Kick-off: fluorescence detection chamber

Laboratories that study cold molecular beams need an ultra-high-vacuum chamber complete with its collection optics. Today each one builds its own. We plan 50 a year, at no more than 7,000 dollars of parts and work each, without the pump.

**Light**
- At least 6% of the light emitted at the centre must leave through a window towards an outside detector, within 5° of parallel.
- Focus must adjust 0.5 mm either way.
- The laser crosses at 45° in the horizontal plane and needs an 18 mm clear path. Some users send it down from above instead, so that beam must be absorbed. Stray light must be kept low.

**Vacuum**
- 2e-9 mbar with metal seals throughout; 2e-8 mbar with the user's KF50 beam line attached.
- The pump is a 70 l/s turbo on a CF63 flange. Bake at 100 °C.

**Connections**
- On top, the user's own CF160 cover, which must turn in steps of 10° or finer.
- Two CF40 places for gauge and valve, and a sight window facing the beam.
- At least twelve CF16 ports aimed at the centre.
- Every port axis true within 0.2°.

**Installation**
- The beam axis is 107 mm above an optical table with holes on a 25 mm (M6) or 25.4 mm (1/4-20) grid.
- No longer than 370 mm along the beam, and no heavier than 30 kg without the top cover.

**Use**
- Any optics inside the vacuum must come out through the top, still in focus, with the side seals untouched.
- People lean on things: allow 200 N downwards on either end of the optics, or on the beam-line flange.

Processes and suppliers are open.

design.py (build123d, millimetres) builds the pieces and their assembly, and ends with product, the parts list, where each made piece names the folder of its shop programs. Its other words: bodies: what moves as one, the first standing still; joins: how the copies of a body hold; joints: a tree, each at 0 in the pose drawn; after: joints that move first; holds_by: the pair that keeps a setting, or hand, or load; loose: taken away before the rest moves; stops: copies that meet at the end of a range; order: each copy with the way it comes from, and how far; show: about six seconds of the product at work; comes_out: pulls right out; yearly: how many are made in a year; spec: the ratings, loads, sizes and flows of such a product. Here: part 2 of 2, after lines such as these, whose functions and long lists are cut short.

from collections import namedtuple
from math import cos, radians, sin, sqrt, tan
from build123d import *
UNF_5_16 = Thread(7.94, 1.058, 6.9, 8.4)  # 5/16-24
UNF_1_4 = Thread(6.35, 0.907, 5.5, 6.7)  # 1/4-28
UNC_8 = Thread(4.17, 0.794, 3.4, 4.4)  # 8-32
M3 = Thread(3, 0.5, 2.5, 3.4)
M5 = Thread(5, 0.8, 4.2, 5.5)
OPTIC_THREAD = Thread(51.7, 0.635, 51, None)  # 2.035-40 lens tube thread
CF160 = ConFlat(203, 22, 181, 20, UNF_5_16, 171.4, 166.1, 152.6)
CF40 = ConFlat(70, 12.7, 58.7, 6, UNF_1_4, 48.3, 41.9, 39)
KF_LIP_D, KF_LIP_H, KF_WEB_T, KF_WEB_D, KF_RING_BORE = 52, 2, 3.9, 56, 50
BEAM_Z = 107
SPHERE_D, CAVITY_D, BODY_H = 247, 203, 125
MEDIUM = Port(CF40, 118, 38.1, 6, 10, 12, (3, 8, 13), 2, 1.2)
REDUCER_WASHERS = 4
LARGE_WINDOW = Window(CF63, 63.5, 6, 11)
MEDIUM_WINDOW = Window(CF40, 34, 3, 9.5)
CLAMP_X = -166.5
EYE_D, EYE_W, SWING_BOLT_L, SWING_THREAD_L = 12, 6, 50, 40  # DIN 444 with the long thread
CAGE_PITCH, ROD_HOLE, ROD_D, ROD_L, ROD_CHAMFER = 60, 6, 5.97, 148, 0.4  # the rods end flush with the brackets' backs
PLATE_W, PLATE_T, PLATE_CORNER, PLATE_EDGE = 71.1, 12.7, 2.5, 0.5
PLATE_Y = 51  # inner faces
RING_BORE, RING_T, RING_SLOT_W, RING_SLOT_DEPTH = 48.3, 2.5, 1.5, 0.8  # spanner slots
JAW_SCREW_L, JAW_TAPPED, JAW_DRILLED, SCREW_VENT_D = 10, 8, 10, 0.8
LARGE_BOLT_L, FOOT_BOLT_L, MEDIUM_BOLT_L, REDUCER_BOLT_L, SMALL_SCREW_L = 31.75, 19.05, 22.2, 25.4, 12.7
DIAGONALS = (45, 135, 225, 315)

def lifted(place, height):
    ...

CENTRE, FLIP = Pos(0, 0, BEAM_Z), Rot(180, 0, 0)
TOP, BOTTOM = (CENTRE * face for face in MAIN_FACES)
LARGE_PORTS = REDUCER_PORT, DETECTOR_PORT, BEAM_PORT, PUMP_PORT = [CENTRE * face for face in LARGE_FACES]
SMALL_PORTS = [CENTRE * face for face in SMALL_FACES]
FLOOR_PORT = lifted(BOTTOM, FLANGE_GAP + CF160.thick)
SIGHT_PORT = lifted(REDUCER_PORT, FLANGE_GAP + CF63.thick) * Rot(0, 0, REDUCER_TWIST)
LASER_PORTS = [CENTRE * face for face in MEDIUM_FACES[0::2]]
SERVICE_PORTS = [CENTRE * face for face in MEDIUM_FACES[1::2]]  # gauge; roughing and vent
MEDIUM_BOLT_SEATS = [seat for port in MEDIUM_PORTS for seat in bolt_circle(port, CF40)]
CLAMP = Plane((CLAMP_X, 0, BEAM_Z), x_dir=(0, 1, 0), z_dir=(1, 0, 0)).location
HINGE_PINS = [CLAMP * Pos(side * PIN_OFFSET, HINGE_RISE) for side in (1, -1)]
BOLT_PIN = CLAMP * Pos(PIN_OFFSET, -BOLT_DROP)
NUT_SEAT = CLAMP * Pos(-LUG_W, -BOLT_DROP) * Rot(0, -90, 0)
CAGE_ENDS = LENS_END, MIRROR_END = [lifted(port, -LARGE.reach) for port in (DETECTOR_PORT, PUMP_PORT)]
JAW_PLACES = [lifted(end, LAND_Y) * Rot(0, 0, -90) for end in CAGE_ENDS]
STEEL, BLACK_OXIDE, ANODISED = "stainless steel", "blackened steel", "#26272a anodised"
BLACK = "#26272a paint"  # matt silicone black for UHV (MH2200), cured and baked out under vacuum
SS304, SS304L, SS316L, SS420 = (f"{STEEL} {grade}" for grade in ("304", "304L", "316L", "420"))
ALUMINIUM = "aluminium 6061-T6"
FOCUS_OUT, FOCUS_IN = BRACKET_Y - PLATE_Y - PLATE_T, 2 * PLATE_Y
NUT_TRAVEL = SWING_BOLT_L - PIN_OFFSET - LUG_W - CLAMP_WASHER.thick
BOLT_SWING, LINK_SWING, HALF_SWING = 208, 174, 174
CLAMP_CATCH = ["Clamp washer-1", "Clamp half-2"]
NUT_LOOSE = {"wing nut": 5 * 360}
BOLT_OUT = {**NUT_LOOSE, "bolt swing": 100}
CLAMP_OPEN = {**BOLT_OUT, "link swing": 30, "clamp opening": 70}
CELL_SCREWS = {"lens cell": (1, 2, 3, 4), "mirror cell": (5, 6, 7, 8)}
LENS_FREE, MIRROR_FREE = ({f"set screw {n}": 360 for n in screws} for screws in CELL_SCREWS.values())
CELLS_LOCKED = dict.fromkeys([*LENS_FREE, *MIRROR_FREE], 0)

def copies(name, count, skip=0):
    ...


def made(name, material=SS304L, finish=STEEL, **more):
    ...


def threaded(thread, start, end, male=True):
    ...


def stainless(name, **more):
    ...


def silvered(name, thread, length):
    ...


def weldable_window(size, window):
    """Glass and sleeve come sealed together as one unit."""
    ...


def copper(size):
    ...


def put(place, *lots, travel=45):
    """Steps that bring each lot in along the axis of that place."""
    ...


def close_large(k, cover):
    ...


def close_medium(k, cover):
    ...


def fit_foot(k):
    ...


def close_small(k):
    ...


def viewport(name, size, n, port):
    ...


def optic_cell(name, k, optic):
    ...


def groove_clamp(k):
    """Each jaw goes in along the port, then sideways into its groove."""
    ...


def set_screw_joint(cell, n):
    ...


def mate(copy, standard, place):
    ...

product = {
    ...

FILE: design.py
    "pieces": {
        # Only the cavity and what lies within the floor's gaskets is painted: seals, grooves, bolt holes and air sides are bare steel
        **made("Body", SS316L, inside=BLACK),
        **made("Base flange", finish=BLACK),
        **made("Floor cap", finish=BLACK),
        **made("Foot", ALUMINIUM, "aluminium"),  # it stands on these; the user's table screws go through their slots
        **made("Reducer flange"),
        **made("Large blank"),
        **made("Medium blank"),
        **made("Small blank"),
        **made("Large window flange"),
        **made("Medium window flange"),
        **made("Adapter flange"),
        **made("Adapter stub"),
        **made("Centring ring"),
        **made("Beam port blank"),
        **made("Clamp half", SS304),
        **made("Clamp link", "stainless steel 17-4PH"),
        **made("Inner jaw", SS316L, BLACK_OXIDE),
        **made("Outer jaw", SS316L),
        **made("End bracket", ALUMINIUM, ANODISED),
        **made("Rod", SS304, BLACK_OXIDE),
        **made("Cage plate", ALUMINIUM, ANODISED, threads=threaded(OPTIC_THREAD, 0, PLATE_T, male=False)),
        **made("Retaining ring", ALUMINIUM, ANODISED, threads=threaded(OPTIC_THREAD, 0, RING_T)),
        **weldable_window("Large", LARGE_WINDOW),
        **weldable_window("Medium", MEDIUM_WINDOW),
        "Lens": {"bought": "plano-convex lens 50.8, focal length 60, dense flint, coated, ground to order", "material": "glass", "finish": "clear", "grams": 45},
        "Mirror": {"bought": "concave mirror 50.8, radius 58.5, protected silver, ground to order", "material": "glass", "finish": "chrome", "grams": 28},
        "Top gasket": copper("CF160"),
        "Base gasket": copper("CF160"),
        "Large gasket": copper("CF63"),
        "Medium gasket": copper("CF40"),
        "Small gasket": copper("CF16"),
        "O-ring": {"bought": "ORING 55x5", "material": "rubber FKM", "finish": "black rubber"},
        "Large bolt": silvered("twelve-point bolt 5/16-24 x 1 1/4", UNF_5_16, LARGE_BOLT_L),
        "Foot bolt": silvered("twelve-point bolt 1/4-28 x 3/4", UNF_1_4, FOOT_BOLT_L),  # 5 N m
        "Floor bolt": silvered("hexagon bolt 1/4-28 x 7/8", UNF_1_4, MEDIUM_BOLT_L),
        "Medium bolt": silvered("twelve-point bolt 1/4-28 x 7/8", UNF_1_4, MEDIUM_BOLT_L),
        "Reducer bolt": silvered("twelve-point bolt 1/4-28 x 1", UNF_1_4, REDUCER_BOLT_L),
        "Small screw": silvered("socket cap screw 8-32 x 1/2", UNC_8, SMALL_SCREW_L),
        "Large washer": stainless("flat washer 5/16, AN960-C516"),
        "Medium washer": stainless("flat washer 1/4, NAS620-C416L"),
        "Small washer": stainless("flat washer No. 8, AN960-C8"),
        "Lock screw": stainless("ISO4762 M3x6"),
        "Side screw": stainless("ISO4762 M3x4"),
        # These two are silver-plated, or they would seize in the baked stainless jaw
        "Jaw screw": silvered("vented socket cap screw M3 x 10", M3, JAW_SCREW_L),  # 0.8 N m
        "Post screw": stainless("ISO4762 M3x8", finish="silver"),  # 0.6 N m
        "Set screw": stainless("ISO4026 M3x4"),
        "Hinge pin": stainless("hardened dowel pin 3 m6 x 22, ISO 8734 C1", material=SS420),
        "Bolt pin": stainless("hardened dowel pin 5 m6 x 22, ISO 8734 C1", material=SS420),
        "Swing bolt": stainless("eye bolt M5 x 50, DIN 444 LB, eye reamed to 5.1", threads=threaded(M5, SWING_THREAD_L - SWING_BOLT_L, -SWING_BOLT_L)),
        "Clamp washer": stainless("ISO7089 M5"),
        "Wing nut": stainless("DIN315 M5"),
    },
    "bodies": {
        "chamber": ["Body-1"],
        "lens cell": ["Cage plate-1", "Lens-1", *copies("Retaining ring", 2)],
        "mirror cell": ["Cage plate-2", "Mirror-1", *copies("Retaining ring", 2, 2)],
        **{f"set screw {n}": [f"Set screw-{n}"] for screws in CELL_SCREWS.values() for n in screws},
        "top gasket": ["Top gasket-1"],
        "beam port blank": ["Beam port blank-1"],
        "clamp": ["Clamp half-1", "Hinge pin-1", "Bolt pin-1"],
        "clamp link": ["Clamp link-1"],
        "clamp half": ["Clamp half-2", "Hinge pin-2"],
        "swing bolt": ["Swing bolt-1"],
        "wing nut": ["Wing nut-1", "Clamp washer-1"],  # the washer lies loose on the bolt
    },
    "joins": [
        # TIG welds on the vacuum side, without filler and flush
        ["Adapter stub-1", "Adapter flange-1", "weld"],
        ["Large sleeve-1", "Large window flange-1", "weld"],
        *[[f"Medium sleeve-{n}", f"Medium window flange-{n}", "weld"] for n in (1, 2, 3)],
        ["Hinge pin-1", "Clamp half-1", "press"],
        ["Hinge pin-2", "Clamp half-2", "press"],
        ["Bolt pin-1", "Clamp half-1", "press"],
    ],
    "joints": [
        # The cells share one length of rod. Each is held by four set screws on both upper rods, of which one is named
        {"name": "lens focus", "type": "slide", "on": "chamber", "moves": "lens cell", "at": [0, PLATE_Y, BEAM_Z], "axis": [0, -1, 0],
         "range": [-FOCUS_OUT, FOCUS_IN], "after": LENS_FREE, "holds_by": ["Set screw-1", "Rod-2"]},
        {"name": "mirror focus", "type": "slide", "on": "chamber", "moves": "mirror cell", "at": [0, -PLATE_Y, BEAM_Z], "axis": [0, 1, 0],
         "range": [-FOCUS_OUT, FOCUS_IN], "after": MIRROR_FREE, "holds_by": ["Set screw-5", "Rod-4"]},
        *[set_screw_joint(cell, n) for cell, screws in CELL_SCREWS.items() for n in screws],
        {"name": "gasket lift", "type": "slide", "on": "chamber", "moves": "top gasket", "at": list(TOP.position), "axis": [0, 0, 1],
         "range": [0, 60], "loose": True},
        {"name": "clamp removal", "type": "slide", "on": "chamber", "moves": "clamp", "at": list(CLAMP.position), "axis": [0, 1, 0],
         "range": [0, 60], "comes_out": True, "after": CLAMP_OPEN},
        {"name": "bolt swing", "type": "hinge", "on": "clamp", "moves": "swing bolt", "at": list(BOLT_PIN.position), "axis": [1, 0, 0],
         "range": [0, BOLT_SWING], "after": NUT_LOOSE, "holds_by": CLAMP_CATCH},
        {"name": "wing nut", "type": "screw", "on": "swing bolt", "moves": "wing nut", "at": list(NUT_SEAT.position), "axis": [0, -1, 0],
         "pitch": M5.pitch, "range": [0, 360 * NUT_TRAVEL / M5.pitch], "comes_out": True},
        {"name": "link swing", "type": "hinge", "on": "clamp", "moves": "clamp link", "at": list(HINGE_PINS[0].position), "axis": [-1, 0, 0],
         "range": [0, LINK_SWING], "after": BOLT_OUT, "holds_by": "hand"},
        {"name": "clamp opening", "type": "hinge", "on": "clamp link", "moves": "clamp half", "at": list(HINGE_PINS[1].position), "axis": [-1, 0, 0],
         "range": [0, HALF_SWING], "after": BOLT_OUT, "holds_by": "hand"},
        {"name": "blank removal", "type": "slide", "on": "chamber", "moves": "beam port blank", "at": list(CLAMP.position), "axis": [-1, 0, 0],
         "range": [0, 50], "comes_out": True, "after": {**CLAMP_OPEN, "clamp removal": 50}},
    ],
    "stops": [
        {"joint": "lens focus", "at": -FOCUS_OUT, "between": ["Cage plate-1", "End bracket-1"]},
        {"joint": "lens focus", "at": FOCUS_IN, "between": ["Cage plate-1", "Cage plate-2"]},
        {"joint": "mirror focus", "at": -FOCUS_OUT, "between": ["Cage plate-2", "End bracket-2"]},
        {"joint": "mirror focus", "at": FOCUS_IN, "between": ["Cage plate-2", "Cage plate-1"]},
        {"joint": "bolt swing", "at": BOLT_SWING, "between": ["Swing bolt-1", "Clamp half-1"]},
        {"joint": "clamp opening", "at": 0, "between": ["Clamp half-2", "Adapter stub-1"]},
        {"joint": "clamp opening", "at": HALF_SWING, "between": ["Clamp half-2", "Clamp half-1"]},
        {"joint": "blank removal", "at": 0, "between": ["Beam port blank-1", "Centring ring-1"]},
    ],
    "order": [
        viewport("detector window", "Large", 1, DETECTOR_PORT),
        viewport("laser entry", "Medium", 1, LASER_PORTS[0]),
        viewport("laser exit", "Medium", 2, LASER_PORTS[1]),
        viewport("sight window", "Medium", 3, SIGHT_PORT),
        {"group": "adapter", "steps": [{"put": ["Adapter flange-1"]}, *put(BEAM_PORT, "Adapter stub-1")]},
        {"group": "seal", "steps": [{"put": ["Centring ring-1"]}, *put(BEAM_PORT, "O-ring-1")]},
        optic_cell("lens cell", 0, "Lens-1"),
        optic_cell("mirror cell", 1, "Mirror-1"),
        {"group": "insert", "steps": [
            {"put": ["End bracket-2"]},
            *put(LENS_END, copies("Rod", 4), "@mirror cell", "@lens cell", "End bracket-1", travel=ROD_L + 10),
            *put(TOP, copies("Lock screw", 4), copies("Set screw", 8)),
            *put(REDUCER_PORT, ["Side screw-1", "Side screw-4"]),
            *put(BEAM_PORT, ["Side screw-2", "Side screw-3"])]},

        {"put": ["Body-1"]},
        *put(BOTTOM, "Base gasket-1", "Base flange-1", copies("Large washer", CF160.bolts), copies("Large bolt", CF160.bolts)),
        *close_medium(0, "Floor cap-1"),
        *[step for k in range(len(DIAGONALS)) for step in fit_foot(k)],

        # The jaw screws are tightened once, when the seated insert has brought both saddles level; after that it comes and goes by the top alone
        *[step for k in range(len(JAW_PLACES)) for step in groove_clamp(k)],
        *put(TOP, "@insert", copies("Post screw", 4), travel=BODY_H),

        *[step for k in range(len(SMALL_PORTS)) for step in close_small(k)],
        *close_medium(1, "Medium blank-1"),
        *close_medium(2, "Medium blank-2"),
        *close_medium(3, "@laser entry"),
        *close_medium(4, "@laser exit"),
        *close_large(0, "Reducer flange-1"),
        *close_large(1, "@detector window"),
        *close_large(2, "@adapter"),
        *close_large(3, "Large blank-1"),
        *put(SIGHT_PORT, "Medium gasket-6", "@sight window",
             *[copies("Medium washer", CF40.bolts, len(MEDIUM_BOLT_SEATS) + k * CF40.bolts) for k in range(REDUCER_WASHERS)],
             copies("Reducer bolt", CF40.bolts)),

        *put(BEAM_PORT, "@seal", "Beam port blank-1"),
        *put(DETECTOR_PORT, "Clamp half-1", travel=60),
        *put(PUMP_PORT, "Clamp half-2", travel=60),
        *put(TOP, "Clamp link-1"),
        *put(BOTTOM, "Swing bolt-1", travel=20),
        *put(BEAM_PORT, ["Hinge pin-1", "Hinge pin-2", "Bolt pin-1"]),
        *put(NUT_SEAT, "Clamp washer-1", "Wing nut-1"),
        *put(TOP, "Top gasket-1"),
    ],
    "show": [
        {"move": {"gasket lift": 50, **NUT_LOOSE, **LENS_FREE, **MIRROR_FREE}, "seconds": 0.8},
        {"move": {"lens focus": 30, "mirror focus": 30, **BOLT_OUT}, "seconds": 0.8},
        {"move": {"lens focus": 60, "mirror focus": 0, **CLAMP_OPEN}, "seconds": 0.7},
        {"move": {"clamp removal": 50}, "seconds": 0.4},
        {"move": {"blank removal": 40, "lens focus": 0}, "seconds": 0.8},
        {"move": {"blank removal": 0, "mirror focus": 60}, "seconds": 0.8},
        {"move": {"clamp removal": 0}, "seconds": 0.4},
        {"move": {"clamp opening": 0, "link swing": 0, "mirror focus": 0}, "seconds": 0.7},
        {"move": {"bolt swing": 0}, "seconds": 0.4},
        {"move": {"wing nut": 0, "gasket lift": 0, **CELLS_LOCKED}, "seconds": 0.8},
    ],
    # Nothing is driven, and there is no supply, cable or hose: top cover, pump, gauge and beam line meet it at their flanges.
    "spec": {
        "grams": 25500,  # an estimate from walls and flanges, with the top open
        "size": [330, 277, 171],
        # Covered, pumped and baked, with copper at every port. Air permeates the beam adapter's O-ring: with that fitted, count on 1e-8
        "vacuum": ["Body-1"], "mbar": 1e-9, "bake_c": 120,
        # A hand's full force on the wing nut, on the cage and on the beam port
        "loads": [{"joint": "wing nut", "newton_metres": 2},
                  {"on": "End bracket-1", "newtons": 250, "way": [0, 0, -1]},
                  {"on": "Adapter stub-1", "newtons": 250, "way": [0, 0, -1]}],
        "flows": [{"of": "vacuum", "in": [CLAMP_X, 0, BEAM_Z], "out": list(PUMP_PORT.position), "bore": MEDIUM.bore}],
        "mates": [
            mate("Body-1", "CF160 flange", TOP),
            mate("Body-1", "CF160 flange", BOTTOM),
            mate("Body-1", "CF63 flange", PUMP_PORT),
            mate("Body-1", "CF63 flange", DETECTOR_PORT),
            *[mate("Body-1", "CF40 flange", port) for port in SERVICE_PORTS],
            mate("Body-1", "CF16 flange", SMALL_PORTS[0]),
            mate("Body-1", "CF16 flange", SMALL_PORTS[-1]),
            mate("Base flange-1", "CF40 flange", FLOOR_PORT),
            mate("Reducer flange-1", "CF40 flange", SIGHT_PORT),
            mate("Adapter stub-1", "KF50 flange", lifted(CLAMP, KF_WEB_T / 2) * FLIP),
            ["Centring ring-1", "KF50 ring"],
            ["Top gasket-1", "CF160 gasket"],
            ["Foot-1", "foot on an optical table"],
        ],
    },
}
